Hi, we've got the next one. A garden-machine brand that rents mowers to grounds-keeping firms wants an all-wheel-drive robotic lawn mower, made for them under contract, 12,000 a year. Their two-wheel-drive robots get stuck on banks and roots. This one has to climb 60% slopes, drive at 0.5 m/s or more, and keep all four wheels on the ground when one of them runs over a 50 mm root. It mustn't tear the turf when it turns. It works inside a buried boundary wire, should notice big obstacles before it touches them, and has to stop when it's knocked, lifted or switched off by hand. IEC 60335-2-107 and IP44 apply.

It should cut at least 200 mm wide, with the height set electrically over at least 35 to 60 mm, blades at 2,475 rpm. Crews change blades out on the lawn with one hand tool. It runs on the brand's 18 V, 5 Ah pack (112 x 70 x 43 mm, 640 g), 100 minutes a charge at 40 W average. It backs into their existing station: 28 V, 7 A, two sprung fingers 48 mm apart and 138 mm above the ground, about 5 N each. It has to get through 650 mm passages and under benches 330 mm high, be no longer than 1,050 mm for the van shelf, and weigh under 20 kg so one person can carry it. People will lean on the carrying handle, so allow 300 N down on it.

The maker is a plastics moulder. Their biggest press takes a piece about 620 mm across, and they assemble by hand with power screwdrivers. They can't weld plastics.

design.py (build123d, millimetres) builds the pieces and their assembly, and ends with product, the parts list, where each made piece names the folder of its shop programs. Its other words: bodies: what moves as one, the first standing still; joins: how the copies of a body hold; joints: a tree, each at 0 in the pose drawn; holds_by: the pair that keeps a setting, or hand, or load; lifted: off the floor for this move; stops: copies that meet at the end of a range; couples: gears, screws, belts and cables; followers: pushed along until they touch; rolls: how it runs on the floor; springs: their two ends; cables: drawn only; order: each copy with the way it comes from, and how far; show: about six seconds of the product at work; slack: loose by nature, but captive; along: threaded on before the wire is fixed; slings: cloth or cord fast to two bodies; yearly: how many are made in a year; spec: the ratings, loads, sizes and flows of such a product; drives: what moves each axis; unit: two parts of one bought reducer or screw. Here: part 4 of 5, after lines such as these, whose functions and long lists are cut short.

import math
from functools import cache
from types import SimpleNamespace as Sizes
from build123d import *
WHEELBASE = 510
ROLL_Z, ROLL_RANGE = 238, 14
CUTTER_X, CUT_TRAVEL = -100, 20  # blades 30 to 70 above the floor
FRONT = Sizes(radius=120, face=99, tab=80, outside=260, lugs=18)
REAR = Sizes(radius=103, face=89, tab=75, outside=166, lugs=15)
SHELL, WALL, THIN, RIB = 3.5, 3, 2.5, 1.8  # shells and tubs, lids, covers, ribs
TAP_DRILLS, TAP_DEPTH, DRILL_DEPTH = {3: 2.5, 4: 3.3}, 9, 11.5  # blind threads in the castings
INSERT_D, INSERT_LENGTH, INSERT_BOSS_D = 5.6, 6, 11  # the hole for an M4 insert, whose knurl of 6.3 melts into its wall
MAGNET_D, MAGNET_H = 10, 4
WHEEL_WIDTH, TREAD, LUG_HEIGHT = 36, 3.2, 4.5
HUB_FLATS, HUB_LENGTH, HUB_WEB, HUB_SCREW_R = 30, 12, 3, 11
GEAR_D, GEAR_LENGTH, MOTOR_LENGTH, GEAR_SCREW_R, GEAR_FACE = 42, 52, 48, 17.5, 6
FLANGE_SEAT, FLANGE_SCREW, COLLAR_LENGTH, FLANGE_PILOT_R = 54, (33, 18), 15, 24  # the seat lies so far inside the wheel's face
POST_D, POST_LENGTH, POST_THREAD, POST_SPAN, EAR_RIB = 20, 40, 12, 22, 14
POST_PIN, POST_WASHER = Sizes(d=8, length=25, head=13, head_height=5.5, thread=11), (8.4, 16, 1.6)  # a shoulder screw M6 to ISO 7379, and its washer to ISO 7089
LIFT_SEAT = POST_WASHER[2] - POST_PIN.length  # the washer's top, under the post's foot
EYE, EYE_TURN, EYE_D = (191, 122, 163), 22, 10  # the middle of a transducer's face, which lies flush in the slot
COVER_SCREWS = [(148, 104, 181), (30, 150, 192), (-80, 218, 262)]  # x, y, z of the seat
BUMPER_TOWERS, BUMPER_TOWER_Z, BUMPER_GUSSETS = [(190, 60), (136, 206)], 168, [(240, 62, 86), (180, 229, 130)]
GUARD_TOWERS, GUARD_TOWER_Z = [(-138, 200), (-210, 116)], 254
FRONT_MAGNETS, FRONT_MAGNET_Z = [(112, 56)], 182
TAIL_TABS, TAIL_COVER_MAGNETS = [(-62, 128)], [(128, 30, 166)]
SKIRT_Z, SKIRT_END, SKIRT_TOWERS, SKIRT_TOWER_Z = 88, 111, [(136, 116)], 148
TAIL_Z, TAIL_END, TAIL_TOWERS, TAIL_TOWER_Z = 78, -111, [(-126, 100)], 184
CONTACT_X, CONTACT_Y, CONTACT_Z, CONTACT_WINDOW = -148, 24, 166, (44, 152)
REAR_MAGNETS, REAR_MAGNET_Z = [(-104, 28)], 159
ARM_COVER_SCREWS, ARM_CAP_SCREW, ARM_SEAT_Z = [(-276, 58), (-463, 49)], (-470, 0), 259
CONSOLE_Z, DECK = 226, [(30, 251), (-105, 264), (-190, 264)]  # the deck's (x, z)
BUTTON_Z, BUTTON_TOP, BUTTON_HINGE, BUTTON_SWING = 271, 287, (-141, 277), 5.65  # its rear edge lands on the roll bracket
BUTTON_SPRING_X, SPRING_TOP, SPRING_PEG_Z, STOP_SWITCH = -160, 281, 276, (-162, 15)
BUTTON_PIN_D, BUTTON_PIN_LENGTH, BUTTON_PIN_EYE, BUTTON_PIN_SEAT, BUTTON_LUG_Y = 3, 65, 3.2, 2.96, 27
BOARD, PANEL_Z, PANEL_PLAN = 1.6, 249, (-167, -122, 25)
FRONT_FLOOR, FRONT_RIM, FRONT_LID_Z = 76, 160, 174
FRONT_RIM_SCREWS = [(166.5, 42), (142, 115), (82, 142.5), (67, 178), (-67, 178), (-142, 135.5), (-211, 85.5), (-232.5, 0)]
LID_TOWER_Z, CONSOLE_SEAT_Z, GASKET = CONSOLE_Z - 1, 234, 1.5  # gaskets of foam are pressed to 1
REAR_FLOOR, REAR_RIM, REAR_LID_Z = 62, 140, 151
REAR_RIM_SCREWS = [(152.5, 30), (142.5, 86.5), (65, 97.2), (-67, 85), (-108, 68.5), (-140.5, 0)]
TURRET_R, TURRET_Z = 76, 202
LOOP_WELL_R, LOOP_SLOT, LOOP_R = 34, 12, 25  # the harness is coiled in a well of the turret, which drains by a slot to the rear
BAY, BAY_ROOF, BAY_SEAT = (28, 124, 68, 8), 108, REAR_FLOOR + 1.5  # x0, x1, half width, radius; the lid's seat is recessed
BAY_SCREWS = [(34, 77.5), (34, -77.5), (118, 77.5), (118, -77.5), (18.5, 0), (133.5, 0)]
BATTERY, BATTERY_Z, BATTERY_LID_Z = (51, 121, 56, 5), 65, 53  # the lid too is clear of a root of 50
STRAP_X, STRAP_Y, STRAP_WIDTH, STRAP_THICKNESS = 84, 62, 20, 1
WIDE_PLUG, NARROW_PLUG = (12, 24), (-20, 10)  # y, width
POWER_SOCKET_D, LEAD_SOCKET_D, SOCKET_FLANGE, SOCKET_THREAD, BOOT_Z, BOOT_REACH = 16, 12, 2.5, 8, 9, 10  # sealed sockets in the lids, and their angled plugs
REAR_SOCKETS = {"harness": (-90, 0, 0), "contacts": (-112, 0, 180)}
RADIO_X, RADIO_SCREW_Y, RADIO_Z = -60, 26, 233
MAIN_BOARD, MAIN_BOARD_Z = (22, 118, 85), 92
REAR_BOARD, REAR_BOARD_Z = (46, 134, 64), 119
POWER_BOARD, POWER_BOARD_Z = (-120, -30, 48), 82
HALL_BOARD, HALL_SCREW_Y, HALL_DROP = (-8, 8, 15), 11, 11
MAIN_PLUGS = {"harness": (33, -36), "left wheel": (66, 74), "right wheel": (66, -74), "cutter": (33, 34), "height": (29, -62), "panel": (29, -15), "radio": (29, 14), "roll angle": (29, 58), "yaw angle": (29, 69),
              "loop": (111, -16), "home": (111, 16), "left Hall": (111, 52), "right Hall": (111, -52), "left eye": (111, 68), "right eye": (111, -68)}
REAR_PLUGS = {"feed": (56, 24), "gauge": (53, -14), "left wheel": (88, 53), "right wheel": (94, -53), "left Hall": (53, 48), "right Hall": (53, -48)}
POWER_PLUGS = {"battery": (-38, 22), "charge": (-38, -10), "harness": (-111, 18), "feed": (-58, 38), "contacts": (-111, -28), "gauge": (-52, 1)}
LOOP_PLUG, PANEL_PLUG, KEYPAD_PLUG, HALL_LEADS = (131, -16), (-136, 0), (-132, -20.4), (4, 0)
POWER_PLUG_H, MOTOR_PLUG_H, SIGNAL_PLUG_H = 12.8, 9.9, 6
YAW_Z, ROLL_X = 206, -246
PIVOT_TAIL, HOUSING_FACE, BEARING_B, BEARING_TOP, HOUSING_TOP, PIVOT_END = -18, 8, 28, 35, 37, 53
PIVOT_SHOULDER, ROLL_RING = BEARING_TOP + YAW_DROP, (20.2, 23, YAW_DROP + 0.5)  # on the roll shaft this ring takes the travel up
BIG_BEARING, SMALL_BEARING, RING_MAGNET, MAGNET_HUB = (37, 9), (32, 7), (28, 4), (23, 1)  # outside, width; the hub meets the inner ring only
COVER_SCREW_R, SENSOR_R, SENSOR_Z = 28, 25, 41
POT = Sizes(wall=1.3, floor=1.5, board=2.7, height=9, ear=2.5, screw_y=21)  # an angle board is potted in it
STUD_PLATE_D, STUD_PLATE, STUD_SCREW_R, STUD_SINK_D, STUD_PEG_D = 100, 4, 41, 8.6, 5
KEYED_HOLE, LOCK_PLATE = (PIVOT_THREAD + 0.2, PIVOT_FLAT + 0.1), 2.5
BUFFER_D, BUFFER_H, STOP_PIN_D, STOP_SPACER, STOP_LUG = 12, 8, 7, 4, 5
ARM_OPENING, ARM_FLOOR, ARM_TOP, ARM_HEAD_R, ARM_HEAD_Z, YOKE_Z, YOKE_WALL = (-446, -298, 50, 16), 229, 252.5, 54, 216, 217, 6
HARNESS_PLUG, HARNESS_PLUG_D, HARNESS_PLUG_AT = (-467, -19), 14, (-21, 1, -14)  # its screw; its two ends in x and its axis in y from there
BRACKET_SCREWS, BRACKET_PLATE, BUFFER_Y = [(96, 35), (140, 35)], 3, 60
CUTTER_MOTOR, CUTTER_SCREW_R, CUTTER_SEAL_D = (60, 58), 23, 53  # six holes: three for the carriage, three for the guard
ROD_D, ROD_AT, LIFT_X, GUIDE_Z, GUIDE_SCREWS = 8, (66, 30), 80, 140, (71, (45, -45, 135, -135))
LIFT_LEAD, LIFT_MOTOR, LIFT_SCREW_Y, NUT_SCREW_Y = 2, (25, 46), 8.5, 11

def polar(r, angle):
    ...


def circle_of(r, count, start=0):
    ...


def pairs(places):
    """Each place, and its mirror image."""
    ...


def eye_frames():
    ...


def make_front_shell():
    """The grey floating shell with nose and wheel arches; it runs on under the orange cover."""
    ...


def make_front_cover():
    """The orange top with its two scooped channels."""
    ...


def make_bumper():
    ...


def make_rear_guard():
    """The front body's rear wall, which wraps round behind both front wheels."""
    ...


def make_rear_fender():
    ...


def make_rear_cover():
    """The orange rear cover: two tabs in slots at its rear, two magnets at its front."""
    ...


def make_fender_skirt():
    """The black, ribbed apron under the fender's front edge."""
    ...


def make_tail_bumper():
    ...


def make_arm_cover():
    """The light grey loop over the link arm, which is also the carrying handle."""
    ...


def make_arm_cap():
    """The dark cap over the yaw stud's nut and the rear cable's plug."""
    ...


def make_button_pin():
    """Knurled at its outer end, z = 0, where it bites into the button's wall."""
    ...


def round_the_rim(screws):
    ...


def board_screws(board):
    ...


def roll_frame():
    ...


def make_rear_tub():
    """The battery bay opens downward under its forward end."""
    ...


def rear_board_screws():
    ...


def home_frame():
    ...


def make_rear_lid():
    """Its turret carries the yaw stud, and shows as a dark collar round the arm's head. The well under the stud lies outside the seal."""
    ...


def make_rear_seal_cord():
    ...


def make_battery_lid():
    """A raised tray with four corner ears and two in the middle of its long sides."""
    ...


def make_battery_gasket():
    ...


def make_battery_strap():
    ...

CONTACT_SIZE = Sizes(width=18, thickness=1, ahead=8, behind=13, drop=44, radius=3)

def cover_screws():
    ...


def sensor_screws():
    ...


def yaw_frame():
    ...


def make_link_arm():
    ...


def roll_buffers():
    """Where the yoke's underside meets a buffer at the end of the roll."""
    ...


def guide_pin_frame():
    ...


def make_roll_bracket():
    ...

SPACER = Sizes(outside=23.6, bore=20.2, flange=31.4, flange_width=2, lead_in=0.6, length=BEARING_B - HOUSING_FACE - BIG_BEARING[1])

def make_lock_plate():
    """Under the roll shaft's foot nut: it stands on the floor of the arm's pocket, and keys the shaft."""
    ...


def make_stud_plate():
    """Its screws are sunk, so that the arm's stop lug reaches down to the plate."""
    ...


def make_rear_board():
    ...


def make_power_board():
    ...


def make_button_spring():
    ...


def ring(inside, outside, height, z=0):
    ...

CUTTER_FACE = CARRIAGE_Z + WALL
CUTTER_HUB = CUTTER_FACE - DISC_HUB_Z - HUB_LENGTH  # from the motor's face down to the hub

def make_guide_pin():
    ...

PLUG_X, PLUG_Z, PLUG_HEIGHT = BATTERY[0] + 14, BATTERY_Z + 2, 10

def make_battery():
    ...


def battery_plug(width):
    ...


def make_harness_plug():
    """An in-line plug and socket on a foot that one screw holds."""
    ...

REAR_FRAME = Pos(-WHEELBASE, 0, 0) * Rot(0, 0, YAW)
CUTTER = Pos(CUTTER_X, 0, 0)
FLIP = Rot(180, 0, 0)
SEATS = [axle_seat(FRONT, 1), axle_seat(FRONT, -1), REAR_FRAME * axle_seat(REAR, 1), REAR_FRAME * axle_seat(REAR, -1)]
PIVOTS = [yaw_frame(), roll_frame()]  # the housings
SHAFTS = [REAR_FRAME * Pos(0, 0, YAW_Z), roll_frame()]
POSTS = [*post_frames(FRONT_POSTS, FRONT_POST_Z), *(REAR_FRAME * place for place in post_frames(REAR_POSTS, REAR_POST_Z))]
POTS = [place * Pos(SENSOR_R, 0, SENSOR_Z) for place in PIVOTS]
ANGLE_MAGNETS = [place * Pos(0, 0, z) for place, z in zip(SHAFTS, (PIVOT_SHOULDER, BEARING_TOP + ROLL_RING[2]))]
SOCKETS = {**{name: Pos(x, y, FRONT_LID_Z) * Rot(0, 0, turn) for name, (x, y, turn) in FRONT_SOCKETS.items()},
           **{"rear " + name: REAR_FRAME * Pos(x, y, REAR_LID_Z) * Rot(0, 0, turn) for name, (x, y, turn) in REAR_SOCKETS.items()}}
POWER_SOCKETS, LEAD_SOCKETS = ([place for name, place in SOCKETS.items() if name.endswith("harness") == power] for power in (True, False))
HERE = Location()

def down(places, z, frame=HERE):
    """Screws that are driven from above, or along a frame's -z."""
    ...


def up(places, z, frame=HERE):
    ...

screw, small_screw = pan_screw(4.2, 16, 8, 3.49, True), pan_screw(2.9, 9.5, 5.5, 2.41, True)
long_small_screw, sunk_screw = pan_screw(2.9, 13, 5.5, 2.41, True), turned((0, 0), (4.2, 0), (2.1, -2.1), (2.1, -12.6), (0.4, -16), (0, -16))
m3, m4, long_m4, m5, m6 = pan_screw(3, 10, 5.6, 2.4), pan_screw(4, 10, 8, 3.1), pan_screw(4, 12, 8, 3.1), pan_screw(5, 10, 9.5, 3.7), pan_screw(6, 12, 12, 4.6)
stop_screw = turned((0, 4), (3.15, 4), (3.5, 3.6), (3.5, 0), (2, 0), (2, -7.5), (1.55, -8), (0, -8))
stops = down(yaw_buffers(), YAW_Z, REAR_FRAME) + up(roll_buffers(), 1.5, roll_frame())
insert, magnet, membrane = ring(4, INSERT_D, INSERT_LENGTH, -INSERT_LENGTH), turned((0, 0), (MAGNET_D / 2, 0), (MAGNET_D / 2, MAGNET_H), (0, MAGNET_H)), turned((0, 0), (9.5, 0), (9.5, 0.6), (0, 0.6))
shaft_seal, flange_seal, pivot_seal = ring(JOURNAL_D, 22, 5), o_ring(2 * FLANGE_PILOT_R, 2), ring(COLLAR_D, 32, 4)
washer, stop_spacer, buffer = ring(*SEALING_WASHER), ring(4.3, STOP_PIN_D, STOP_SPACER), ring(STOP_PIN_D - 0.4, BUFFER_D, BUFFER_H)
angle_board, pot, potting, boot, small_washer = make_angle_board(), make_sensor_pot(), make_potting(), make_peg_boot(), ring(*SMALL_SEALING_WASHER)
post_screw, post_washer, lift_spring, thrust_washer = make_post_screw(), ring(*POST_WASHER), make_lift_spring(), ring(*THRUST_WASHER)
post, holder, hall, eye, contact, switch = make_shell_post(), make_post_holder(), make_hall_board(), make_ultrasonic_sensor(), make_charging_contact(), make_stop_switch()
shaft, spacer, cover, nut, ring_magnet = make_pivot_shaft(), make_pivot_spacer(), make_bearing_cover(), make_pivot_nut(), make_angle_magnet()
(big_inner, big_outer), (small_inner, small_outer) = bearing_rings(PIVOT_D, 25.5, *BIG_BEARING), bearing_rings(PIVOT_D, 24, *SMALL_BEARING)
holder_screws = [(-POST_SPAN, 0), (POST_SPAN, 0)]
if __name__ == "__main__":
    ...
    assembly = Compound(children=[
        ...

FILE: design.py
        Pos(BUTTON_HINGE[0], BUTTON_PIN_LENGTH / 2, BUTTON_HINGE[1]) * Rot(-90, 0, 0) * make_button_pin(),  # Button pin-1
        Pos(BUTTON_SPRING_X, 0, DECK[-1][1]) * make_button_spring(),  # Button spring-1
        # front shells, and the posts of both bodies
        make_front_shell(),  # Front shell-1
        make_front_cover(),  # Front cover-1
        *[Pos(x, y, z - WALL) * FLIP * screw for x, y, z in pairs(COVER_SCREWS)],  # Front cover screw
        make_bumper(),  # Bumper-1
        *[place * screw for place in up(pairs(BUMPER_TOWERS), BUMPER_TOWER_Z - WALL)],  # Bumper screw
        make_rear_guard(),  # Rear guard-1
        *[place * screw for place in up(pairs(GUARD_TOWERS), GUARD_TOWER_Z - WALL)],  # Guard screw
        *[place * magnet for place in down(pairs(FRONT_MAGNETS), FRONT_MAGNET_Z) + down(pairs(REAR_MAGNETS), REAR_MAGNET_Z, REAR_FRAME)],  # Collision magnet
        *[place * post for place in POSTS],  # Shell post
        *[place * holder for place in POSTS],  # Post holder
        *[place * screw for frame in POSTS for place in up(holder_screws, -WALL, frame)],  # Holder screw
        *[place * Pos(0, 0, LIFT_SEAT) * lift_spring for place in POSTS],  # Lift spring
        *[place * Pos(0, 0, -POST_PIN.length) * post_washer for place in POSTS],  # Post washer
        *[place * post_screw for place in POSTS],  # Post foot screw, nylon patch
        *[place * Pos(0, 0, POST_LENGTH + WALL) * m6 for place in POSTS],  # Post head screw, nylon patch
        # link arm and its pivots: yaw, then roll
        make_link_arm(),  # Link arm-1
        make_arm_cover(),  # Arm cover-1
        *[place * screw for place in up(pairs(ARM_COVER_SCREWS), ARM_SEAT_Z - WALL)],  # Arm cover screw
        make_arm_cap(),  # Arm cap-1
        Pos(*ARM_CAP_SCREW, ARM_SEAT_Z + WALL) * m4,  # Arm cap screw-1
        Pos(*HARNESS_PLUG, ARM_TOP) * make_harness_plug(),  # Harness plug-1
        Pos(*HARNESS_PLUG, ARM_TOP + 2) * m3,  # Plug screw-1
        roll_frame() * make_roll_bracket(),  # Roll bracket-1
        *[place * screw for place in up(pairs(BRACKET_SCREWS), HOUSING_FACE, roll_frame())],  # Bracket screw
        roll_frame() * guide_pin_frame() * make_guide_pin(),  # Guide pin-1
        *[place * shaft for place in SHAFTS],  # Pivot shaft
        roll_frame() * Pos(0, 0, -YOKE_WALL - LOCK_PLATE) * make_lock_plate(),  # Lock plate-1
        *[place * Pos(0, 0, -wall - 8) * nut for place, wall in zip(SHAFTS, (STUD_PLATE, YOKE_WALL + LOCK_PLATE))],  # Pivot foot nut, thread lock
        *[place * Pos(0, 0, HOUSING_FACE) * big_inner for place in SHAFTS],  # Large bearing inner ring
        *[place * Pos(0, 0, HOUSING_FACE) * big_outer for place in PIVOTS],  # Large bearing outer ring
        *[place * Pos(0, 0, BEARING_B - SPACER.length) * spacer for place in SHAFTS],  # Pivot spacer
        *[place * Pos(0, 0, BEARING_B) * small_inner for place in SHAFTS],  # Small bearing inner ring
        *[place * Pos(0, 0, BEARING_B) * small_outer for place in PIVOTS],  # Small bearing outer ring
        roll_frame() * Pos(0, 0, BEARING_TOP) * ring(*ROLL_RING),  # Roll ring-1
        *[place * ring_magnet for place in ANGLE_MAGNETS],  # Angle magnet
        *[place * Pos(0, 0, MAGNET_HUB[1] + RING_MAGNET[1]) * nut for place in ANGLE_MAGNETS],  # Pivot nut, thread lock
        *[place * pot for place in POTS],  # Sensor pot
        *[place * Pos(0, 0, POT.board) * angle_board for place in POTS],  # Angle board
        *[place * potting for place in POTS],  # Potting
        *[place * m3 for frame in POTS for place in down(pairs([(0, POT.screw_y)]), POT.ear, frame)],  # Pot screw
        *[place * cover for place in PIVOTS],  # Bearing cover
        *[place * Pos(0, 0, 3) * pivot_seal for place in PIVOTS],  # Pivot seal
        *[place * m4 for frame in PIVOTS for place in up(cover_screws(), HOUSING_FACE - WALL, frame)],  # Bearing cover screw
        *[place * stop_spacer for place in stops],  # Stop spacer
        *[place * Pos(0, 0, STOP_SPACER) * stop_screw for place in stops],  # Stop screw, thread lock
        *[place * buffer for place in stops],  # Stop buffer
        # rear body
        REAR_FRAME * make_rear_tub(),  # Rear tub-1
        REAR_FRAME * make_rear_lid(),  # Rear lid-1
        REAR_FRAME * make_rear_seal_cord(),  # Rear seal cord-1
        *[place * screw for place in down(round_the_rim(REAR_RIM_SCREWS), REAR_RIM + WALL, REAR_FRAME)],  # Rear rim screw
        REAR_FRAME * Pos(0, 0, TURRET_Z) * make_stud_plate(),  # Stud plate-1
        *[place * sunk_screw for place in down(circle_of(STUD_SCREW_R, 6, 30), YAW_Z - 0.1, REAR_FRAME)],  # Stud plate screw
        REAR_FRAME * Pos(0, 0, REAR_BOARD_Z) * make_rear_board(),  # Rear board-1
        REAR_FRAME * Pos(0, 0, POWER_BOARD_Z) * make_power_board(),  # Power board-1
        *[place * small_screw for place in down(rear_board_screws(), REAR_BOARD_Z + BOARD, REAR_FRAME) + down(board_screws(POWER_BOARD), POWER_BOARD_Z + BOARD, REAR_FRAME)],  # Rear board screw
        *[place * insert for place in up(BAY_SCREWS, BAY_SEAT, REAR_FRAME) + up(pairs([(STRAP_X, STRAP_Y)]), BATTERY_Z, REAR_FRAME)],  # Bay insert
        REAR_FRAME * make_battery(),  # Battery-1
        REAR_FRAME * Pos(PLUG_X, WIDE_PLUG[0], PLUG_Z) * battery_plug(WIDE_PLUG[1]),  # Wide battery plug-1
        REAR_FRAME * Pos(PLUG_X, NARROW_PLUG[0], PLUG_Z) * battery_plug(NARROW_PLUG[1]),  # Narrow battery plug-1
        REAR_FRAME * Pos(STRAP_X, 0, BATTERY_Z - STRAP_THICKNESS) * make_battery_strap(),  # Battery strap-1
        *[place * m4 for place in up(pairs([(STRAP_X, STRAP_Y)]), BATTERY_Z - STRAP_THICKNESS, REAR_FRAME)],  # Strap screw
        REAR_FRAME * Pos(0, 0, BAY_SEAT - (1 + GASKET) / 2) * make_battery_gasket(),  # Battery gasket-1
        REAR_FRAME * make_battery_lid(),  # Battery lid-1
        *[place * m4 for place in up(BAY_SCREWS, BAY_SEAT - 1 - WALL, REAR_FRAME)],  # Battery lid screw
        REAR_FRAME * make_rear_fender(),  # Rear fender-1
        REAR_FRAME * make_rear_cover(),  # Rear cover-1
        *[REAR_FRAME * Pos(x, y, z - drop) * magnet for drop in (MAGNET_H, 0) for x, y, z in pairs(TAIL_COVER_MAGNETS)],  # Cover magnet
        REAR_FRAME * make_fender_skirt(),  # Fender skirt-1
        REAR_FRAME * make_tail_bumper(),  # Tail bumper-1
        *[place * screw for place in up(pairs(SKIRT_TOWERS), SKIRT_TOWER_Z - WALL, REAR_FRAME) + up(pairs(TAIL_TOWERS), TAIL_TOWER_Z - WALL, REAR_FRAME)],  # Fender screw
        *[place * contact for place in down(pairs([(CONTACT_X, CONTACT_Y)]), CONTACT_Z, REAR_FRAME)],  # Charging contact
        *[place * screw for place in up(pairs([(CONTACT_X, CONTACT_Y)]), CONTACT_Z - CONTACT_SIZE.thickness, REAR_FRAME)],  # Contact screw
    ])


# ---------------------------------------------------------------- the product
def spot(frame, x=0, y=0, z=0):
    return [round(v, 3) for v in (frame * Pos(x, y, z)).position]


def way(frame, x=0, y=0, z=1):
    return [round(b - a, 6) for a, b in zip(frame.position, (frame * Pos(x, y, z)).position)]


def copies(piece, count, first=0):
    return [f"{piece}-{first + k + 1}" for k in range(count)]


def each(k, *pieces, per=1):
    """The copies of these pieces that belong to unit k."""
    return [name for piece in pieces for name in copies(piece, per, k * per)]


def made(material, finish, *names):
    return {name: {"folder": name.lower().replace(" ", "_"), "material": material, "finish": finish} for name in names}


def standard(size, *names, finish="stainless steel"):
    return {name: {"bought": size, "finish": finish} for name in names}


def unit(name, material, finish, grams, *threads):
    return {"bought": name, "material": material, "finish": finish, "grams": grams, **({"threads": list(threads)} if threads else {})}


def thread(d, pitch, x, y, start, end, male=False):
    return {"male": male, "d": d, "pitch": pitch, "from": [x, y, start], "to": [x, y, end]}


def tapped(places, start, end, d=4, pitch=0.7):
    return [thread(d, pitch, x, y, start, end) for x, y in places]


def put(names, towards, travel, **more):
    return {"put": [names] if isinstance(names, str) else names, "from": list(towards), "travel": travel, **more}


def first(name):
    return {"put": [name]}


ABOVE, BELOW, AHEAD, BEHIND = (0, 0, 1), (0, 0, -1), (1, 0, 0), (-1, 0, 0)
GREY, PALE, DARK, BLACK, ORANGE, CHASSIS = "#737476 plastic", "#d2d3d5 plastic", "#47484a plastic", "#1e1e20 plastic", "#f4581a plastic", "#3c3c40 plastic"
WHEEL_NAMES = ["front left wheel", "front right wheel", "rear left wheel", "rear right wheel"]
WHEEL_KINDS = [("Front", 1), ("Front", 2), ("Rear", 1), ("Rear", 2)]
GEARMOTOR = "brushless planetary gear motor 42 mm, 18 V 45 W, 75:1, hexagon output, with Hall sensor encoder"
CUTTER_DRIVE = "brushless motor 60 mm, 18 V 60 W, 2500 rpm, sealed hexagon output, with Hall sensor encoder"
LIFT_DRIVE = "DC gear motor 25 mm, 18 V 3 W, 75:1, with encoder and suppression capacitors"
SWITCH = "sealed microswitch 13.3 x 5.3 x 6.5, pin plunger, trips at 0.8 of 2.1 mm"
LEAD_SET = "lead screw Tr8x2 with flanged nut"
LARGE, SMALL, SKID = "ball bearing 6904-2RS 20x37x9, stainless", "ball bearing 6804-2RS 20x32x7, stainless", "ball bearing 6000-2RS 10x26x8, stainless"
SHAFT_END, CUTTER_END = FLANGE_SEAT - WHEEL_WIDTH + HUB_LENGTH - HUB_WEB, CUTTER_HUB + HUB_LENGTH - HUB_WEB
BARREL_THREADS = tapped(cover_screws(), HOUSING_FACE, HOUSING_FACE + TAP_DEPTH) + tapped(sensor_screws(), SENSOR_Z, SENSOR_Z - TAP_DEPTH, 3, 0.5)

# Thread lock: screws coated with adhesive to DIN 267-27. The disc and the wheels turn both ways, so neither hand of thread would stay tight without it.
# The posts' screws have a nylon patch to DIN 267-28 instead: adhesive would crack the shells, and they come out for service.
PIECES = {
    **made("ASA", GREY, "Front shell", "Rear fender", "Tail bumper"),
    **made("ASA", ORANGE, "Front cover", "Rear cover"),
    **made("ASA", "#9a9b9d plastic", "Arm cover"),
    **made("ASA", DARK, "Arm cap", "Console hood", "Stop button"),
    **made("ASA", "#66686b plastic", "Console"),
    **made("ASA", PALE, "Front wheel face", "Rear wheel face"),
    **made("PP", "#8c8d8f plastic", "Rear guard"),
    **made("PP", BLACK, "Bumper", "Fender skirt"),
    **made("PP-GF30", BLACK, "Front wheel", "Rear wheel"),
    **made("PP-GF30", "#8c8d8f plastic", "Disc guard"),
    **made("PP", DARK, "Hub cap"),
    **made("TPE", "#2b2b2d rubber", "Front tyre", "Rear tyre", "Vent cap"),
    **made("PC-ABS", CHASSIS, "Front tub", "Front lid", "Rear tub", "Rear lid", "Battery lid", "Sensor pot"),
    **made("PA6-GF30", BLACK, "Motor flange", "Post holder", "Bearing cover", "Cutting disc", "Skid hub", "Skid cap"),
    **made("acetal (POM)", BLACK, "Cutter carriage"),
    **made("rubber EPDM", "black rubber", "Bellows"),
    **made("foam", "black rubber", "Battery gasket", "Console gasket"),
    **made("aluminium A380", "#343436 paint", "Link arm"),
    **made("aluminium A380", "aluminium", "Roll bracket"),
    **made("aluminium 5052-H32", "aluminium", "Skid plate"),
    **made("stainless steel 303", "stainless steel", "Pivot shaft", "Pivot spacer", "Guide rod", "Button pin", "Skid bush"),
    **made("stainless steel 304", "stainless steel", "Battery strap", "Lock plate", "Button spring", "Lift spring"),
    **made("sintered stainless steel", "stainless steel", "Hexagon hub"),
    **made("mild steel S235", "zinc steel", "Stud plate"),
    **made("galvanised steel DX51D", "zinc steel", "Guide base", "Guide bridge"),
    **made("spring steel", "blackened steel", "Blade"),
    **made("bolt steel 23MnB4", "zinc steel", "Blade screw"),
    **made("phosphor bronze", "nickel", "Charging contact"),
    **made("FR4", "green", "Main board", "Rear board", "Power board", "Loop board", "Panel board", "Hall board", "Angle board"),
    **standard("TAPPING 4.2x16", "Front rim screw", "Rear rim screw", "Flange screw", "Guide base screw", "Console screw", "Front cover screw", "Bumper screw", "Guard screw", "Holder screw",
               "Arm cover screw", "Bracket screw", "Fender screw", "Contact screw"),
    **standard("TAPPING 2.9x9.5", "Front board screw", "Rear board screw", "Hall board screw", "Sensor screw", "Face screw", "Lead nut screw", "Panel screw"),
    **standard("TAPPING 2.9x13", "Skid cap screw"),
    **standard("ISO7045 M3x10", "Pot screw", "Plug screw"),
    **standard("ISO7045 M4x10", "Gearmotor screw, thread lock", "Wheel screw, thread lock", "Rod screw, thread lock", "Cutter motor screw, thread lock", "Bearing cover screw", "Strap screw", "Battery lid screw",
               "Arm cap screw"),
    **standard("ISO7045 M4x12", "Disc guard screw, thread lock"),
    **standard("ISO7045 M5x10", "Hub screw, thread lock"),
    **standard("ISO7045 M6x12", "Post head screw, nylon patch"),
    **standard("ISO10642 M3x8", "Height motor screw"),
    **standard("ISO10642 M5x30", "Centre screw, thread lock"),
    **standard("ISO7089 M8", "Post washer"),
    **standard("DIN6799 4", "Lead screw clip"),
    **standard("ISO2338 3x90", "Guide pin"),
    **standard("ISO4035 M16x1.5", "Pivot nut, thread lock", "Pivot foot nut, thread lock"),
    **standard("ISO4762 M4x8", "Stop screw, thread lock"),
    **standard("MAGNET 10x4", "Collision magnet", "Cover magnet", "Home magnet", finish="nickel"),
    **standard("ORING 48x2", "Flange seal", finish="black rubber"),
    **standard("ORING 53x2", "Cutter motor seal", finish="black rubber"),
    **{f"{size} bearing {part} ring": unit(name, "stainless steel 420", "stainless steel", grams)
       for size, name, masses in (("Large", LARGE, (13, 24)), ("Small", SMALL, (7, 12)), ("Skid", SKID, (6, 13))) for part, grams in zip(("inner", "outer"), masses)},
    "Wheel gearmotor": unit(GEARMOTOR, "steel", "aluminium", 720, *tapped(circle_of(GEAR_SCREW_R, 4, 45), GEAR_FACE, GEAR_FACE - 9)),
    "Wheel shaft": unit(GEARMOTOR, "steel", "steel", 32, thread(5, 0.8, 0, 0, SHAFT_END, SHAFT_END - 12)),
    "Cutter motor": unit(CUTTER_DRIVE, "steel", "zinc steel", 620, *tapped(circle_of(CUTTER_SCREW_R, 6), 0, -9)),
    "Cutter shaft": unit(CUTTER_DRIVE, "steel", "steel", 27, thread(5, 0.8, 0, 0, CUTTER_END, CUTTER_END - 12)),
    "Height gearmotor": unit(LIFT_DRIVE, "steel", "zinc steel", 90, *tapped(pairs([(0, LIFT_SCREW_Y)]), 0, -6.5, 3, 0.5)),
    "Height shaft": unit(LIFT_DRIVE, "steel", "steel", 2),
    "Lead screw": unit(LEAD_SET, "stainless steel 304", "stainless steel", 27),
    "Lead nut": unit(LEAD_SET, "brass", "brass", 11),
    "Thrust washer": unit("thrust washer 5.2 x 10 x 1, PTFE on steel", "steel", "steel", 0.4),
    "Skid spacer": unit("spacer sleeve 12 x 5.3 x 9", "stainless steel 304", "stainless steel", 6.5),
    "Roll ring": unit("spacer ring 23 x 20.2 x 3.5", "stainless steel 304", "stainless steel", 2.6),

    **{name: unit("heat-set insert M4 x 6, knurl 6.3, for a hole of 5.6", "brass", "brass", 0.8, thread(4, 0.7, 0, 0, 0, -INSERT_LENGTH)) for name in ("Bay insert", "Blade insert")},
    "Stud plate screw": unit("countersunk tapping screw ISO 14586 ST4.2 x 16", "stainless steel 304", "stainless steel", 1.4, thread(4.2, -1.4, 0, 0, -2.1, -16, True)),
    "Post foot screw, nylon patch": unit("shoulder screw ISO 7379 8 x 25, M6", "stainless steel 304", "stainless steel", 17, thread(6, 1, 0, 0, 0, POST_PIN.thread, True)),
    "Shaft seal": unit("shaft seal 12x22x5 NBR", "rubber NBR", "black rubber", 3),
    "Pivot seal": unit("shaft seal 25x32x4 NBR", "rubber NBR", "black rubber", 3),
    "Front seal cord": unit("foam seal cord 4.5, EPDM", "foam", "grey rubber", 11),
    "Rear seal cord": unit("foam seal cord 4.5, EPDM", "foam", "grey rubber", 7),
    **{name: piece for kind, d, poles, grams in (("Power", POWER_SOCKET_D, "2 poles 20 A and 4 poles 4 A", 12), ("Lead", LEAD_SOCKET_D, "4 poles 12 A", 6)) for name, piece in (
        (f"{kind} socket", unit(f"panel socket M{d} x 1 with gasket and leads, {poles}, IP67", "PA6", BLACK, grams, thread(d, 1, 0, 0, 0, -SOCKET_THREAD, True))),
        (f"{kind} socket nut", unit(f"lock nut M{d} x 1", "brass", "nickel", grams / 4, thread(d, 1, 0, 0, 0, 3))),
        (f"{kind} plug", unit(f"angled push-pull plug, keyed, {poles}, IP67", "PA6", BLACK, grams)))},
    **{name: unit("bonded seal M4, 4.5 x 7 x 1, stainless with an NBR lip", "stainless steel 304", "stainless steel", 0.2) for name in ("Sealing washer", "Console washer")},
    "Hood washer": unit("bonded seal M3, 3.2 x 6 x 1, stainless with an NBR lip", "stainless steel 304", "stainless steel", 0.15),
    "Peg boot": unit("sealing boot for a rod of 3.8 in a hole of 8, silicone", "silicone", "black rubber", 0.3),
    "Nose buffer": unit("bump stop 20 x 22, cellular polyurethane, self-adhesive", "foam", "black rubber", 4),
    "Potting": unit("polyurethane potting resin", "TPU", BLACK, 3),
    "Bellows tie": unit("cable tie 4.8 x 300, weatherproof", "PA6", BLACK, 1.5),
    "Vent membrane": unit("vent membrane 19, self-adhesive", "polyester", "white plastic", 0.2),
    "Shell post": unit("rubber-metal buffer 20 x 40, M6 both ends, 12 deep", "rubber NR", "black rubber", 26, thread(6, 1, 0, 0, 0, POST_THREAD), thread(6, 1, 0, 0, POST_LENGTH, POST_LENGTH - POST_THREAD)),
    "Stop spacer": unit("spacer sleeve 7 x 4.3 x 4", "stainless steel 304", "stainless steel", 0.8),
    "Stop buffer": unit("polyurethane sleeve 12 x 6.6 x 8", "TPU", "black rubber", 0.8),
    "Angle magnet": unit("encoder ring magnet 28 x 4, two poles, on a stepped steel hub with a flatted bore of 16.2", "steel", "blackened steel", 14),
    "Ultrasonic sensor": unit("ultrasonic sensor 40 kHz 5 V, sealed", "PBT", BLACK, 12),
    "Radio module": unit("cellular, Bluetooth and satellite module 5 V 2 W, sealed", "PC", BLACK, 45),
    "Keypad": unit("membrane keypad, three keys with lamps, tail of 8 ways at 1.0", "PET", DARK, 2),
    "Stop switch": unit(SWITCH, "PA6", BLACK, 0.3),
    "Stop switch plunger": unit(SWITCH, "PA6", BLACK, 0.1),
    "Battery": unit("lithium-ion battery 18 V 5 Ah with protection board and thermistor", "PC-ABS", "black plastic", 640),
    "Wide battery plug": unit("plug, 10 poles, 4.2 pitch, 13 A a pole", "PA6", "#5b5a9c plastic", 7),
    "Narrow battery plug": unit("plug, 2 poles, 4.2 pitch, 13 A a pole", "PA6", "#5b5a9c plastic", 3),
    "Harness plug": unit("in-line plug and socket, 2 poles 20 A and 4 poles 4 A, IP67", "PA6", BLACK, 12),
}
PIECES["Link arm"]["threads"] = [*({**t, "from": spot(yaw_frame(), *t["from"]), "to": spot(yaw_frame(), *t["to"])} for t in BARREL_THREADS),
                                 *tapped([ARM_CAP_SCREW], ARM_SEAT_Z, ARM_SEAT_Z - TAP_DEPTH), *tapped([HARNESS_PLUG], ARM_TOP, ARM_TOP - TAP_DEPTH, 3, 0.5)]
PIECES["Roll bracket"]["threads"] = BARREL_THREADS + tapped(roll_buffers(), 1.5, HOUSING_FACE + BRACKET_PLATE)


def wheel_parts(k):
    kind, number = WHEEL_KINDS[k]
    return [f"{kind} {piece}-{number}" for piece in ("wheel", "tyre", "wheel face")]


def drive_parts(k):
    return each(k, "Motor flange", "Wheel gearmotor", "Shaft seal", "Flange seal") + each(k, "Sealing washer", "Gearmotor screw, thread lock", "Flange screw", per=4)


def housing_parts(k):
    return [*each(k, "Large bearing outer ring", "Small bearing outer ring", "Bearing cover", "Pivot seal", "Sensor pot", "Angle board", "Potting"), *each(k, "Bearing cover screw", per=3), *each(k, "Pot screw", per=2)]


def ring_parts(k):
    return each(k, "Large bearing inner ring", "Small bearing inner ring", "Pivot spacer")


def shaft_parts(k):
    return each(k, "Pivot shaft", "Pivot foot nut, thread lock", "Angle magnet", "Pivot nut, thread lock")


def shell_parts(k):
    return each(k, "Collision magnet", per=2) + each(k, "Shell post", "Post washer", "Post foot screw, nylon patch", "Post head screw, nylon patch", per=4)


FRONT_RIM_COUNT, REAR_RIM_COUNT = len(round_the_rim(FRONT_RIM_SCREWS)), len(round_the_rim(REAR_RIM_SCREWS))
CHASSIS_BODIES = ["front", "rear"]
BODIES = {
    "front": ["Front tub-1"],
    "front shell": [*each(0, "Front shell", "Front cover", "Bumper", "Rear guard"), *copies("Front cover screw", 6), *each(0, "Bumper screw", "Guard screw", "Sensor screw", per=4), *copies("Ultrasonic sensor", 2), *shell_parts(0)],
    "arm": [*each(0, "Link arm", "Arm cover", "Arm cap", "Arm cap screw", "Harness plug", "Plug screw", "Lock plate", "Roll ring"), *copies("Arm cover screw", 4), *housing_parts(0), *shaft_parts(1), *ring_parts(1)],
    "yaw rings": ring_parts(0),
    "rear": [*each(0, "Rear tub", "Rear lid", "Rear seal cord", "Stud plate", "Rear board", "Power board", "Battery", "Wide battery plug", "Narrow battery plug", "Battery strap", "Battery gasket", "Battery lid"),
             *copies("Rear rim screw", REAR_RIM_COUNT), *each(0, "Stud plate screw", "Battery lid screw", per=6), *each(0, "Rear board screw", "Bay insert", per=8),
             *each(0, "Strap screw", "Stop spacer", "Stop screw, thread lock", "Stop buffer", per=2), *each(1, "Hall board", per=2), *each(1, "Hall board screw", "Post holder", "Lift spring", per=4), *each(1, "Holder screw", per=8),
             *each(1, "Power socket", "Power socket nut", "Power plug", "Vent membrane"), *each(4, "Lead socket", "Lead socket nut", "Lead plug"), *drive_parts(2), *drive_parts(3), *shaft_parts(0)],
    "rear shell": [*each(0, "Rear fender", "Rear cover", "Fender skirt", "Tail bumper"), *each(0, "Cover magnet", "Fender screw", per=4), *each(0, "Charging contact", "Contact screw", per=2), *shell_parts(1)],
    **{name: [*wheel_parts(k), *each(k, "Wheel shaft", "Hexagon hub", "Hub screw, thread lock", "Hub cap"), *each(k, "Wheel screw, thread lock", "Face screw", per=3)] for k, name in enumerate(WHEEL_NAMES)},
    "carriage": [*each(0, "Cutter carriage", "Cutter motor", "Cutter motor seal", "Bellows", "Bellows tie", "Lead nut", "Home magnet", "Disc guard"),
                 *each(0, "Cutter motor screw, thread lock", "Disc guard screw, thread lock", per=3), *copies("Lead nut screw", 2)],
    "lead screw": ["Lead screw-1", "Height shaft-1", "Lead screw clip-1", *copies("Thrust washer", 2)],
    "disc": [*each(0, "Cutting disc", "Cutter shaft", "Skid spacer", "Skid bearing inner ring", "Skid bush", "Centre screw, thread lock"), "Hexagon hub-5", *each(4, "Wheel screw, thread lock", per=3), *each(0, "Blade insert", "Blade screw", per=3)],
    **{f"blade {k + 1}": each(k, "Blade") for k in range(3)},
    "skid plate": [*each(0, "Skid plate", "Skid hub", "Skid cap", "Skid bearing outer ring"), *copies("Skid cap screw", 3)],
    "stop button": ["Stop button-1", "Button pin-1"],
    **{f"stop switch {k + 1}": each(k, "Stop switch plunger") for k in range(2)},
}
JOINS = [
    *(join for k in range(4) for wheel_, tyre_, face in [wheel_parts(k)] for join in ([tyre_, wheel_, "press"], [f"Hub cap-{k + 1}", face, "snap"], [*each(k, "Shaft seal", "Motor flange"), "press"])),
    *(join for k, housing in enumerate(("Link arm-1", "Roll bracket-1")) for join in ([f"Large bearing outer ring-{k + 1}", housing, "press"], [*each(k, "Pivot seal", "Bearing cover"), "press"],
                                                                                      [*each(k, "Angle board", "Sensor pot"), "glue"], [*each(k, "Potting", "Sensor pot"), "glue"])),
    *([name, "Rear tub-1", "press"] for name in copies("Bay insert", 8)),  # knurled, and set in hot
    *([name, "Cutting disc-1", "press"] for name in copies("Blade insert", 3)),  # knurled, and set in hot
    *([name, host, "glue"] for name, host in zip(copies("Collision magnet", 4) + copies("Cover magnet", 4), ["Front shell-1"] * 2 + ["Rear fender-1"] * 4 + ["Rear cover-1"] * 2)),
    *([f"Cover magnet-{k}", f"Cover magnet-{k + 2}", "magnet"] for k in (1, 2)),
    *([*each(k, f"{kind} plug", f"{kind} socket"), "press"] for kind, places in (("Power", POWER_SOCKETS), ("Lead", LEAD_SOCKETS)) for k in range(len(places))),  # a sleeve latches each
    *(join for k in (1, 2) for join in ([f"Nose buffer-{k}", "Front tub-1", "glue"], [f"Peg boot-{k}", "Console-1", "press"])),
    *([*each(k, "Stop buffer", "Stop screw, thread lock"), "press"] for k in range(4)), ["Bellows-1", "Cutter carriage-1", "press"], ["Bellows tie-1", "Bellows-1", "clamp"],
    *([name, "Panel board-1", "solder"] for name in copies("Stop switch", 2)),
    ["Vent membrane-1", "Front lid-1", "glue"], ["Vent membrane-2", "Rear tub-1", "glue"], ["Vent cap-1", "Front lid-1", "press"], ["Keypad-1", "Console-1", "glue"],
    ["Button pin-1", "Stop button-1", "press"], ["Guide pin-1", "Roll bracket-1", "press"], ["Home magnet-1", "Cutter carriage-1", "press"], ["Lead screw clip-1", "Lead screw-1", "snap"],
    ["Skid bearing outer ring-1", "Skid hub-1", "press"], ["Skid bush-1", "Skid bearing inner ring-1", "press"],
    ["Wide battery plug-1", "Battery-1", "press"], ["Narrow battery plug-1", "Battery-1", "press"],  # their contacts grip, and a thumb latch holds each
]


def drive_steps(k):
    """A gearmotor is screwed to its flange, and both go into the tub from outside."""
    out, inward, name = way(SEATS[k]), way(SEATS[k], z=-1), f"drive {k + 1}"
    steps = [first(f"Motor flange-{k + 1}"), put(each(k, "Wheel gearmotor", "Wheel shaft"), inward, 40), put(each(k, "Sealing washer", per=4), out, 15), put(each(k, "Gearmotor screw, thread lock", per=4), out, 15),
             put(each(k, "Shaft seal"), out, 25), put(each(k, "Flange seal"), inward, 100)]
    return [{"group": name, "steps": steps}, put("@" + name, out, 115), put(each(k, "Flange screw", per=4), out, 30)]


def wheel_steps(k):
    out, (wheel_, tyre_, face), name = way(SEATS[k]), wheel_parts(k), WHEEL_NAMES[k]
    return [put(each(k, "Hexagon hub"), out, 15), put(each(k, "Hub screw, thread lock"), out, 15), {"group": name, "steps": [first(wheel_), put(tyre_, out, 40)]}, put("@" + name, out, 25),
            put(each(k, "Wheel screw, thread lock", per=3), out, 30), put(face, out, 25), put(each(k, "Face screw", per=3), out, 25), put(each(k, "Hub cap"), out, 20)]


def housing_steps(k):
    """Both bearings, the spacer and the cover go in from the barrel's face."""
    face, top, name, pot = way(PIVOTS[k], z=-1), way(PIVOTS[k]), f"bearing cover {k + 1}", f"angle sensor {k + 1}"
    return [put(each(k, "Small bearing inner ring", "Small bearing outer ring"), face, 45), put(each(k, "Pivot spacer"), face, 40), put(each(k, "Large bearing inner ring", "Large bearing outer ring"), face, 25),
            {"group": name, "steps": [first(f"Bearing cover-{k + 1}"), put(each(k, "Pivot seal"), top, 10)]}, put("@" + name, face, 15), put(each(k, "Bearing cover screw", per=3), face, 20),
            {"group": pot, "steps": [first(f"Sensor pot-{k + 1}"), put(each(k, "Angle board"), top, 12), {"put": each(k, "Potting"), "in_place": "poured"}]}, put("@" + pot, top, 30), put(each(k, "Pot screw", per=2), top, 30)]


def stop_steps(k, side):
    return [put(each(k, piece, per=2), side, 14) for piece in ("Stop spacer", "Stop screw, thread lock", "Stop buffer")]


def lid_steps(k):
    """The sockets come with the leads that are plugged into the boards as the lid is lowered; all that is fitted later plugs in from outside."""
    def sockets(part):
        return each(k, "Power " + part) + (copies("Lead " + part, 4), ["Lead " + part + "-5"])[k]

    return [put(sockets("socket"), ABOVE, 15), put(sockets("socket nut"), BELOW, 25), put(each(k, "Hall board", per=2), BELOW, 30), put(each(k, "Hall board screw", per=4), BELOW, 30),
            put(each(k, "Post holder", per=4), BELOW, 20), put(each(k, "Holder screw", per=8), BELOW, 20)]


def post_steps(k):
    return [put(each(k, "Collision magnet", per=2), BELOW, 20), put(each(k, "Shell post", per=4), BELOW, 40), put(each(k, "Post head screw, nylon patch", per=4), ABOVE, 110)]


def foot_steps(k):
    return [put(each(k, piece, per=4), BELOW, 80) for piece in ("Lift spring", "Post washer", "Post foot screw, nylon patch")]


CUTTER_STEPS = [
    first("Guide base-1"), put(["Height gearmotor-1", "Height shaft-1"], BELOW, 20), put(copies("Height motor screw", 2), ABOVE, 15), put(copies("Guide rod", 2), ABOVE, 15), put(copies("Rod screw, thread lock", 2), BELOW, 15),
    {"group": "carriage", "steps": [first("Cutter carriage-1"), put("Home magnet-1", ABOVE, 10), put("Cutter motor seal-1", ABOVE, 130), put(["Cutter motor-1", "Cutter shaft-1"], ABOVE, 140),
                                    put(copies("Cutter motor screw, thread lock", 3), BELOW, 20)]}, put("@carriage", ABOVE, 150),
    put(["Lead screw-1", "Lead nut-1"], ABOVE, 70), put("Thrust washer-1", ABOVE, 12), put(copies("Lead nut screw", 2), ABOVE, 40), put("Guide bridge-1", ABOVE, 10), put(copies("Rod screw, thread lock", 2, 2), ABOVE, 15),
    put("Thrust washer-2", ABOVE, 10), put("Lead screw clip-1", BEHIND, 10), put("Bellows-1", BELOW, 85), {"put": ["Bellows tie-1"], "in_place": "tied"}]
CONSOLE_STEPS = [
    first("Console-1"), put(copies("Peg boot", 2), ABOVE, 10), put("Console hood-1", ABOVE, 20), put(copies("Hood washer", 2), BELOW, 35),
    {"group": "panel", "steps": [first("Panel board-1"), *(put(each(k, "Stop switch", "Stop switch plunger"), ABOVE, 10) for k in range(2))]}, put("@panel", BELOW, 35), put(copies("Panel screw", 5), BELOW, 40),
    put("Keypad-1", ABOVE, 10), put("Button spring-1", ABOVE, 25), put("Stop button-1", ABOVE, 30), put("Button pin-1", (0, 1, 0), 70)]
REAR_STEPS = [
    first("Rear tub-1"), put(copies("Bay insert", 8), BELOW, 15), put("Vent membrane-2", ABOVE, 90), *drive_steps(2), *drive_steps(3), put(["Rear board-1", "Power board-1"], ABOVE, 70), put(copies("Rear board screw", 8), ABOVE, 70),
    {"group": "stud", "steps": [first("Stud plate-1"), put("Pivot shaft-1", ABOVE, 25), put("Pivot foot nut, thread lock-1", BELOW, 20), *stop_steps(0, ABOVE)]},
    {"group": "rear lid", "steps": [first("Rear lid-1"), *lid_steps(1), put("@stud", ABOVE, 20), put(copies("Stud plate screw", 6), ABOVE, 20), put("Power plug-2", ABOVE, 12)]},
    put("Rear seal cord-1", ABOVE, 10), put("@rear lid", ABOVE, 40), put(copies("Rear rim screw", REAR_RIM_COUNT), ABOVE, 25), put("Lead plug-5", ABOVE, 12), *wheel_steps(2), *wheel_steps(3),
    {"group": "fender", "steps": [first("Rear fender-1"), *post_steps(1), put(copies("Cover magnet", 2), ABOVE, 25), put(copies("Charging contact", 2), BELOW, 60), put(copies("Contact screw", 2), BELOW, 70)]},
    put("@fender", ABOVE, 150), *foot_steps(1), put("Fender skirt-1", BELOW, 110), put("Tail bumper-1", BELOW, 130), put(copies("Fender screw", 4), BELOW, 130),
    {"group": "rear cover", "steps": [first("Rear cover-1"), put(copies("Cover magnet", 2, 2), BELOW, 15)]}, put("@rear cover", ABOVE, 100)]
ARM_STEPS = [
    first("Link arm-1"), put("Lock plate-1", ABOVE, 35), put("Pivot shaft-2", AHEAD, 25), {"put": ["Pivot foot nut, thread lock-2"], "path": [[-12, 0, 0], [0, 0, 45]]}, *housing_steps(0),
    {"group": "roll bracket", "steps": [first("Roll bracket-1"), put("Guide pin-1", (0, 1, 0), 100), *housing_steps(1), *stop_steps(1, BEHIND)]}, put("@roll bracket", AHEAD, 70),
    put("Roll ring-1", AHEAD, 25), put("Angle magnet-2", AHEAD, 25), put("Pivot nut, thread lock-2", AHEAD, 25),
    put("Harness plug-1", ABOVE, 20), put("Plug screw-1", ABOVE, 20), put("Arm cover-1", ABOVE, 50), put(copies("Arm cover screw", 4), BELOW, 60)]
ORDER = [
    first("Front tub-1"), put(copies("Nose buffer", 2), AHEAD, 15), *drive_steps(0), *drive_steps(1), put(["Main board-1", "Loop board-1"], ABOVE, 80), put(copies("Front board screw", 8), ABOVE, 80),
    {"group": "cutter unit", "steps": CUTTER_STEPS}, put("@cutter unit", ABOVE, 110), put(copies("Guide base screw", 4), ABOVE, 80), put("Front seal cord-1", ABOVE, 10),
    {"group": "front lid", "steps": [first("Front lid-1"), put("Vent membrane-1", ABOVE, 12), put("Vent cap-1", ABOVE, 12), *lid_steps(0), put(["Radio module-1", "Hall board-5"], ABOVE, 20),
                                     put(copies("Sensor screw", 2, 4) + copies("Hall board screw", 2, 8), ABOVE, 25)]},
    put("@front lid", ABOVE, 75), put(copies("Front rim screw", FRONT_RIM_COUNT), ABOVE, 30),
    {"group": "arm", "steps": ARM_STEPS}, put("@arm", BEHIND, 60), put(copies("Bracket screw", 4), BEHIND, 30), put(copies("Lead plug", 2, 2), ABOVE, 20),
    *({"put": names, "path": [[0, 0, 10], [0, side * 150, 0]]} for names, side in ((["Power plug-1"], -1), (["Lead plug-1"], 1), (["Lead plug-2"], 1))),
    put("Disc guard-1", BELOW, 60), put(copies("Disc guard screw, thread lock", 3), BELOW, 30),
    {"group": "rear body", "steps": REAR_STEPS}, put("@rear body", BELOW, 70), put("Angle magnet-1", ABOVE, 50), put("Pivot nut, thread lock-1", ABOVE, 50), put("Arm cap-1", ABOVE, 60), put("Arm cap screw-1", ABOVE, 40),
    put("Battery-1", BELOW, 60), *({"put": [name], "path": [way(REAR_FRAME, -9, 0, 0), [0, 0, -30]]} for name in ("Wide battery plug-1", "Narrow battery plug-1")),
    put("Battery strap-1", BELOW, 15), put(copies("Strap screw", 2), BELOW, 20), put("Battery gasket-1", BELOW, 10), put("Battery lid-1", BELOW, 15), put(copies("Battery lid screw", 6), BELOW, 20),
    put("Hexagon hub-5", BELOW, 15), {"group": "disc", "steps": [first("Cutting disc-1"), put(copies("Blade insert", 3), BELOW, 10), put(copies("Blade", 3), BELOW, 10), put(copies("Blade screw", 3), BELOW, 12)]},
    put("@disc", BELOW, 30), put(each(4, "Wheel screw, thread lock", per=3), BELOW, 20), put("Skid spacer-1", BELOW, 15),
    {"group": "skid hub", "steps": [first("Skid hub-1"), put(["Skid bearing inner ring-1", "Skid bearing outer ring-1"], BELOW, 10), put("Skid bush-1", BELOW, 12)]}, put("@skid hub", BELOW, 15),
    put("Centre screw, thread lock-1", BELOW, 35), put("Skid plate-1", BELOW, 12), put("Skid cap-1", BELOW, 12), put(copies("Skid cap screw", 3), BELOW, 15), *wheel_steps(0), *wheel_steps(1),
    put("Console gasket-1", ABOVE, 30), {"group": "console", "steps": CONSOLE_STEPS}, put("@console", ABOVE, 70), put(copies("Console washer", 4), ABOVE, 45), put(copies("Console screw", 4), ABOVE, 45),
    {"group": "front shell", "steps": [first("Front shell-1"), *post_steps(0), put("Front cover-1", ABOVE, 60), put(copies("Front cover screw", 6), BELOW, 30),
                                       *({"put": each(k, "Ultrasonic sensor"), "path": [way(frame, -14, 0, 0), [0, 0, -90]]} for k, frame in enumerate(eye_frames())), put(copies("Sensor screw", 4), BELOW, 90)]},
    put("@front shell", ABOVE, 210), *foot_steps(0), put("Bumper-1", BELOW, 120), put(copies("Bumper screw", 4), BELOW, 130),
    put("Rear guard-1", BELOW, 220), put(copies("Guard screw", 4), BELOW, 70)]


def placed(runs):
    """runs: (body, frame, corners); a corner is (x, y, z), and may have a radius of its own."""
    return [(body, Vector(spot(frame, *corner[:3])), *corner[3:]) for body, frame, corners in runs for corner in corners]


def rounded(d, finish, corners):
    """A cable round corners, each rounded to three diameters and a little."""
    legs = [b[1] - a[1] for a, b in zip(corners, corners[1:])]
    reach = [0, *(max([3.3 * d, *corner[2:]]) * math.tan(math.radians(u.get_angle(v)) / 2) for corner, u, v in zip(corners[1:], legs, legs[1:])), 0]
    room = [leg.length / (a + b + 0.01) for leg, a, b in zip(legs, reach, reach[1:])]
    reach = [r * min(1, *room[max(k - 1, 0):k + 1]) for k, r in enumerate(reach)]
    through = []
    for k, leg in enumerate(legs):
        heading, (start_body, start, *_), (end_body, end, *_) = leg.normalized(), corners[k], corners[k + 1]
        for body, point in ((start_body, start + heading * reach[k]), (end_body, end - heading * reach[k + 1])):
            if not through or (point - Vector(through[-1][1])).length > 0.5:
                through.append([body, [round(v, 2) for v in point], [round(v, 3) for v in heading]])
    return {"d": d, "finish": finish, "through": through}


def cable(d, finish, *runs):
    return rounded(d, finish, placed(runs))


def bundle(cores, turn, *runs):
    """Cables side by side along one way. cores: (d, finish, place in the bundle's section), which is turned at the start."""
    corners = placed(runs)
    headings = [(b[1] - a[1]).normalized() for a, b in zip(corners, corners[1:])]
    section = Plane((0, 0, 0), z_dir=headings[0]).location * Rot(0, 0, turn)
    cables = []
    for d, finish, place in cores:
        offset, shifted = Vector(spot(section, *place)), []
        for (body, corner, *radius), before, after in zip(corners, headings[:1] + headings, headings + headings[-1:]):
            offset -= before * (offset.dot(before + after) / before.dot(before + after))
            shifted.append((body, corner + offset, *radius))
            offset -= after * offset.dot(after)
        cables.append(rounded(d, finish, shifted))
    return cables


def into(plug, board_z, height, level):
    """The last two corners of a lead that comes down into an upright plug."""
    return [(*plug, level), (*plug, board_z + BOARD + height)]


def to_main(name, height, level):
    return into(MAIN_PLUGS[name], MAIN_BOARD_Z, height, level)


def to_rear(name, height, level):
    return into(REAR_PLUGS[name], REAR_BOARD_Z, height, level)


def to_power(name, height, level):
    return into(POWER_PLUGS[name], POWER_BOARD_Z, height, level)


def front_run(*corners):
    return "front", HERE, corners


def rear_run(*corners):
    return "rear", REAR_FRAME, corners


def arm_run(*corners):
    return "arm", HERE, corners


def to_plug(name, reach):
    """The last run of a lead that ends in an angled plug on a lid."""
    mouth = (POWER_SOCKET_D if name.endswith("harness") else LEAD_SOCKET_D) / 2 + BOOT_REACH
    return CHASSIS_BODIES[name.startswith("rear")], SOCKETS[name], [(mouth + reach, 0, BOOT_Z), (mouth, 0, BOOT_Z)]


def from_socket(name, drop):
    return CHASSIS_BODIES[name.startswith("rear")], SOCKETS[name], [(0, 0, -SOCKET_THREAD), (0, 0, -SOCKET_THREAD - drop)]


def from_pot(k, reach):
    return ("arm", "front")[k], POTS[k], [(*HALL_LEADS, POT.board + BOARD), (*HALL_LEADS, POT.height + reach)]


def coil(low, high):
    """From the well's slot twice round and upward, and in to the stud's bore."""
    reach, eighths = LOOP_R / math.cos(math.pi / 8), 15
    turns = [(*polar(reach, 112.5 - 45 * k), low + (high - low) * k / (eighths - 1), LOOP_R) for k in range(eighths)]
    return [(-LOOP_R - 5, 0, low), *turns, (-LOOP_R, 16, high + 2), (-8, 22, high + 5), (0, 0, high + 10)]


def side_cables(side, name):
    front_end, rear_end = (side * (size.outside - FLANGE_SEAT + GEAR_FACE - GEAR_LENGTH - MOTOR_LENGTH) for size in (FRONT, REAR))
    (x, y), (rear_x, rear_y), contact, core = FRONT_MAGNETS[0], REAR_MAGNETS[0], CONTACT_X + CONTACT_SIZE.ahead, side * 1.3
    socket_x = REAR_SOCKETS["contacts"][0] - LEAD_SOCKET_D / 2 - BOOT_REACH
    return [cable(4, SHEATH, front_run((0, front_end, FRONT.radius), (0, side * 96, FRONT.radius), *to_main(f"{name} wheel", MOTOR_PLUG_H, FRONT.radius))),
            cable(4, SHEATH, rear_run((0, rear_end, REAR.radius), (0, side * 4, REAR.radius), (0, side * 4, 144), *to_rear(f"{name} wheel", MOTOR_PLUG_H, 144))),
            cable(3, THIN_SHEATH, front_run((x - HALL_LEADS[0], side * y, FRONT_LID_Z - HALL_DROP - BOARD), (x - HALL_LEADS[0], side * y, 140), *to_main(f"{name} Hall", SIGNAL_PLUG_H, 118))),
            cable(3, THIN_SHEATH, rear_run((rear_x + HALL_LEADS[0], side * rear_y, REAR_LID_Z - HALL_DROP - BOARD), (rear_x + HALL_LEADS[0], side * rear_y, 128), (-50, side * 46, 128), (0, side * 46, 137),
                                           *to_rear(f"{name} Hall", SIGNAL_PLUG_H, 137))),
            cable(3, THIN_SHEATH, ("front shell", eye_frames()[side < 0], [(-16, side * (EYE_D / 2 + 1), 0), (-16, side * 30, 0)]), to_plug(f"{name} eye", 30)),
            cable(3, THIN_SHEATH, from_socket(f"{name} eye", 26), front_run(*to_main(f"{name} eye", SIGNAL_PLUG_H, 118))),
            cable(2.4, RED if side > 0 else SHEATH, ("rear shell", REAR_FRAME, [(contact, side * CONTACT_Y, CONTACT_Z - 0.5), (contact + 10, side * CONTACT_Y, CONTACT_Z - 0.5), (contact + 10, side * CONTACT_Y, 186)]),
                  rear_run((socket_x - 10, core, 186), (socket_x - 10, core, REAR_LID_Z + BOOT_Z), (socket_x, core, REAR_LID_Z + BOOT_Z)))]


# Rails. VBAT: 18 V (15 to 21) from the battery, 13 A with all motors at their rating and 28 A with all at their limits (5.1 A a wheel, 7.8 A the cutter).
#   On the power board it passes a 30 A fuse and the main switch, then a 20 A fuse to the harness and the main board, and a 15 A fuse to the rear board. The fuses sit in holders.
#   The ON key or the station closes the main switch, and the rear controller holds it. +5V (2 A, step-down) and +3V3 (1 A) are made on the main board and on the rear board.
#   STATION: 28 V and 7 A from the contacts, through a 10 A fuse and diodes that keep the contacts dead, to the charger; it gives the narrow plug 6.7 A, then 21.0 V, while the thermistor allows.
# Rear board: two three-phase bridges for the rear wheel motors, with their Hall inputs; two Hall boards under the fender; two loop coils; the battery's gauge.
# Main board: three such bridges for the front wheel motors and the cutter motor; an H-bridge (0.43 A) and an encoder input for the height motor, and the Hall board at which it finds its zero;
#   two Hall boards under the front shell, the yaw and roll angle boards, the loop board, two ultrasonic sensors, the radio module, the panel board with its keypad, and a tilt sensor.
# Stop: both switches under the button are normally closed. Either one, a broken lead or the controller clears a latch, and only the START key sets it again.
#   Without its RUN line, gates hold all five three-phase bridges low, which shorts the windings and brakes wheels and disc, and stop the height motor.
# Lift: a shell that is lifted rises 5 off its Hall boards; lifted by the arm, the rear body drops 3, and its ring magnet leaves the yaw angle board. Either clears the latch, and so does tilt.
#   Nose down by more than 12 degrees the stud may drop by itself, so the disc is stopped. There a drop counts as a lift if the rear wheels run free, which their current and speed show, or the tilt sensor feels the pull.
# Harness: VBAT and return (2.5 mm2 each), and a lead with the CAN pair, RUN and ON. It takes the yaw in a coil in the turret's well, twists along the roll shaft, and parts at the plug on the arm.
SHEATH, THIN_SHEATH, RED = "black rubber", "grey rubber", "#b3261e plastic"
PAIR = [(2.4, RED, (0, 1.25)), (2.4, SHEATH, (0, -1.25))]
HARNESS = [(3, RED, (-1.2, 1.55)), (3, SHEATH, (-1.2, -1.55)), (3.6, THIN_SHEATH, (1.75, 0))]
BATTERY_LEADS = [*((2.4, finish, (x, y)) for finish, x in ((RED, -1.25), (SHEATH, 1.25)) for y in (-2.5, 0, 2.5)), (3, "#d8c22a plastic", (0, 5.2))]
HARNESS_AT = (HARNESS_PLUG[1] + HARNESS_PLUG_AT[2], ARM_TOP + HARNESS_PLUG_D / 2 - 1)
CABLES = [
    *bundle(BATTERY_LEADS, 90, rear_run((PLUG_X - 14, WIDE_PLUG[0], 72), (38, WIDE_PLUG[0], 72), (38, WIDE_PLUG[0], 131), (0, 18, 131), *to_power("battery", POWER_PLUG_H, 131))),
    *bundle(PAIR, 0, rear_run((PLUG_X - 14, NARROW_PLUG[0], 72), (38, NARROW_PLUG[0], 72), (38, NARROW_PLUG[0], 131), *to_power("charge", POWER_PLUG_H, 131))),
    *bundle(PAIR, 0, from_socket("rear contacts", 12), rear_run(*to_power("contacts", POWER_PLUG_H, 112))),
    *bundle(PAIR, 0, rear_run(*to_power("feed", POWER_PLUG_H, 120)[::-1], (-28, 38, 120), (0, 40, 138), (30, 34, 151), *to_rear("feed", POWER_PLUG_H, 151))),
    cable(3.6, THIN_SHEATH, rear_run(*to_power("gauge", SIGNAL_PLUG_H, 138)[::-1], (0, -28, 138), *to_rear("gauge", SIGNAL_PLUG_H, 139))),
    *side_cables(1, "left"), *side_cables(-1, "right"),
    *bundle(HARNESS, 0, from_socket("rear harness", 14), rear_run(*to_power("harness", POWER_PLUG_H, 112))),
    *bundle(HARNESS, 0, rear_run((-72, 0, REAR_LID_Z + BOOT_Z), *coil(155.5, 171)),
            arm_run((-WHEELBASE, 0, 269), (-506, HARNESS_AT[0] - 1, HARNESS_AT[1]), (HARNESS_PLUG[0] + HARNESS_PLUG_AT[0], *HARNESS_AT))),
    *bundle(HARNESS, 0, arm_run((HARNESS_PLUG[0] + HARNESS_PLUG_AT[1], *HARNESS_AT), (-457, *HARNESS_AT), (-444, -61, 245), (-302, -61, 245), (-284, -36, 241), (-284, -1.3, ROLL_Z)),
            front_run((-181, -1.3, ROLL_Z), (-181, -4, 212)), to_plug("harness", 16)),
    *bundle(HARNESS, 0, from_socket("harness", 26), front_run((-174, -70, 124), (-100, -98, 124), *to_main("harness", POWER_PLUG_H, 124))),
    cable(3, THIN_SHEATH, from_pot(0, 10), arm_run((-476, 26, 262), (-456, 34, 252), (-444, 61, 244), (-302, 61, 244), (-280, 30, 241), (-280, 3.3, ROLL_Z)),
          front_run((-182, 3.3, ROLL_Z), (-182, 10, 212)), to_plug("yaw angle", 14)),
    cable(3, THIN_SHEATH, from_pot(1, 20), to_plug("roll angle", 14)),
    cable(3, THIN_SHEATH, from_socket("yaw angle", 26), front_run((-168, 76, 124), (-100, 103, 114), *to_main("yaw angle", SIGNAL_PLUG_H, 112))),
    cable(3, THIN_SHEATH, from_socket("roll angle", 26), front_run((-168, 68, 120), (-100, 96, 110), *to_main("roll angle", SIGNAL_PLUG_H, 110))),
    cable(4, SHEATH, ("carriage", CUTTER, [(0, 16, CUTTER_FACE + CUTTER_MOTOR[1] - 2), (0, 16, 196)]), front_run((-76, 52, 196), (-70, 52, 155), (-10, 54, 155), *to_main("cutter", MOTOR_PLUG_H, 130))),
    cable(3, SHEATH, front_run((CUTTER_X + LIFT_X + 12.1, 0, 100), (6, 0, 100), (8, -60, 111), *to_main("height", SIGNAL_PLUG_H, 111))),
    cable(2.4, THIN_SHEATH, front_run(*into(LOOP_PLUG, MAIN_BOARD_Z, SIGNAL_PLUG_H, 110)[::-1], *to_main("loop", SIGNAL_PLUG_H, 110))),
    cable(4, THIN_SHEATH, front_run((*PANEL_PLUG, PANEL_Z - SIGNAL_PLUG_H), (*PANEL_PLUG, 229), (-125, -33, 229), (-124, -46, 205), (-114, -52, 156), (-6, -52, 156), *to_main("panel", SIGNAL_PLUG_H, 125))),
    cable(3, THIN_SHEATH, front_run((RADIO_X - 26, 0, RADIO_Z + 6), (-118, 0, RADIO_Z + 6), (-119, -32, 230), (-118, -52, 205), (-104, -50, 162), (6, -46, 162), (14, 10, 128), *to_main("radio", SIGNAL_PLUG_H, 116))),
    cable(3, THIN_SHEATH, ("front", home_frame(), [(*HALL_LEADS, BOARD), (*HALL_LEADS, BOARD + 11)]),
          front_run((-90, -34, 245), (-114, -34, 232), (-113, -52, 205), (-98, -55, 166), (10, -54, 164), (40, -20, 140), *to_main("home", SIGNAL_PLUG_H, 125))),
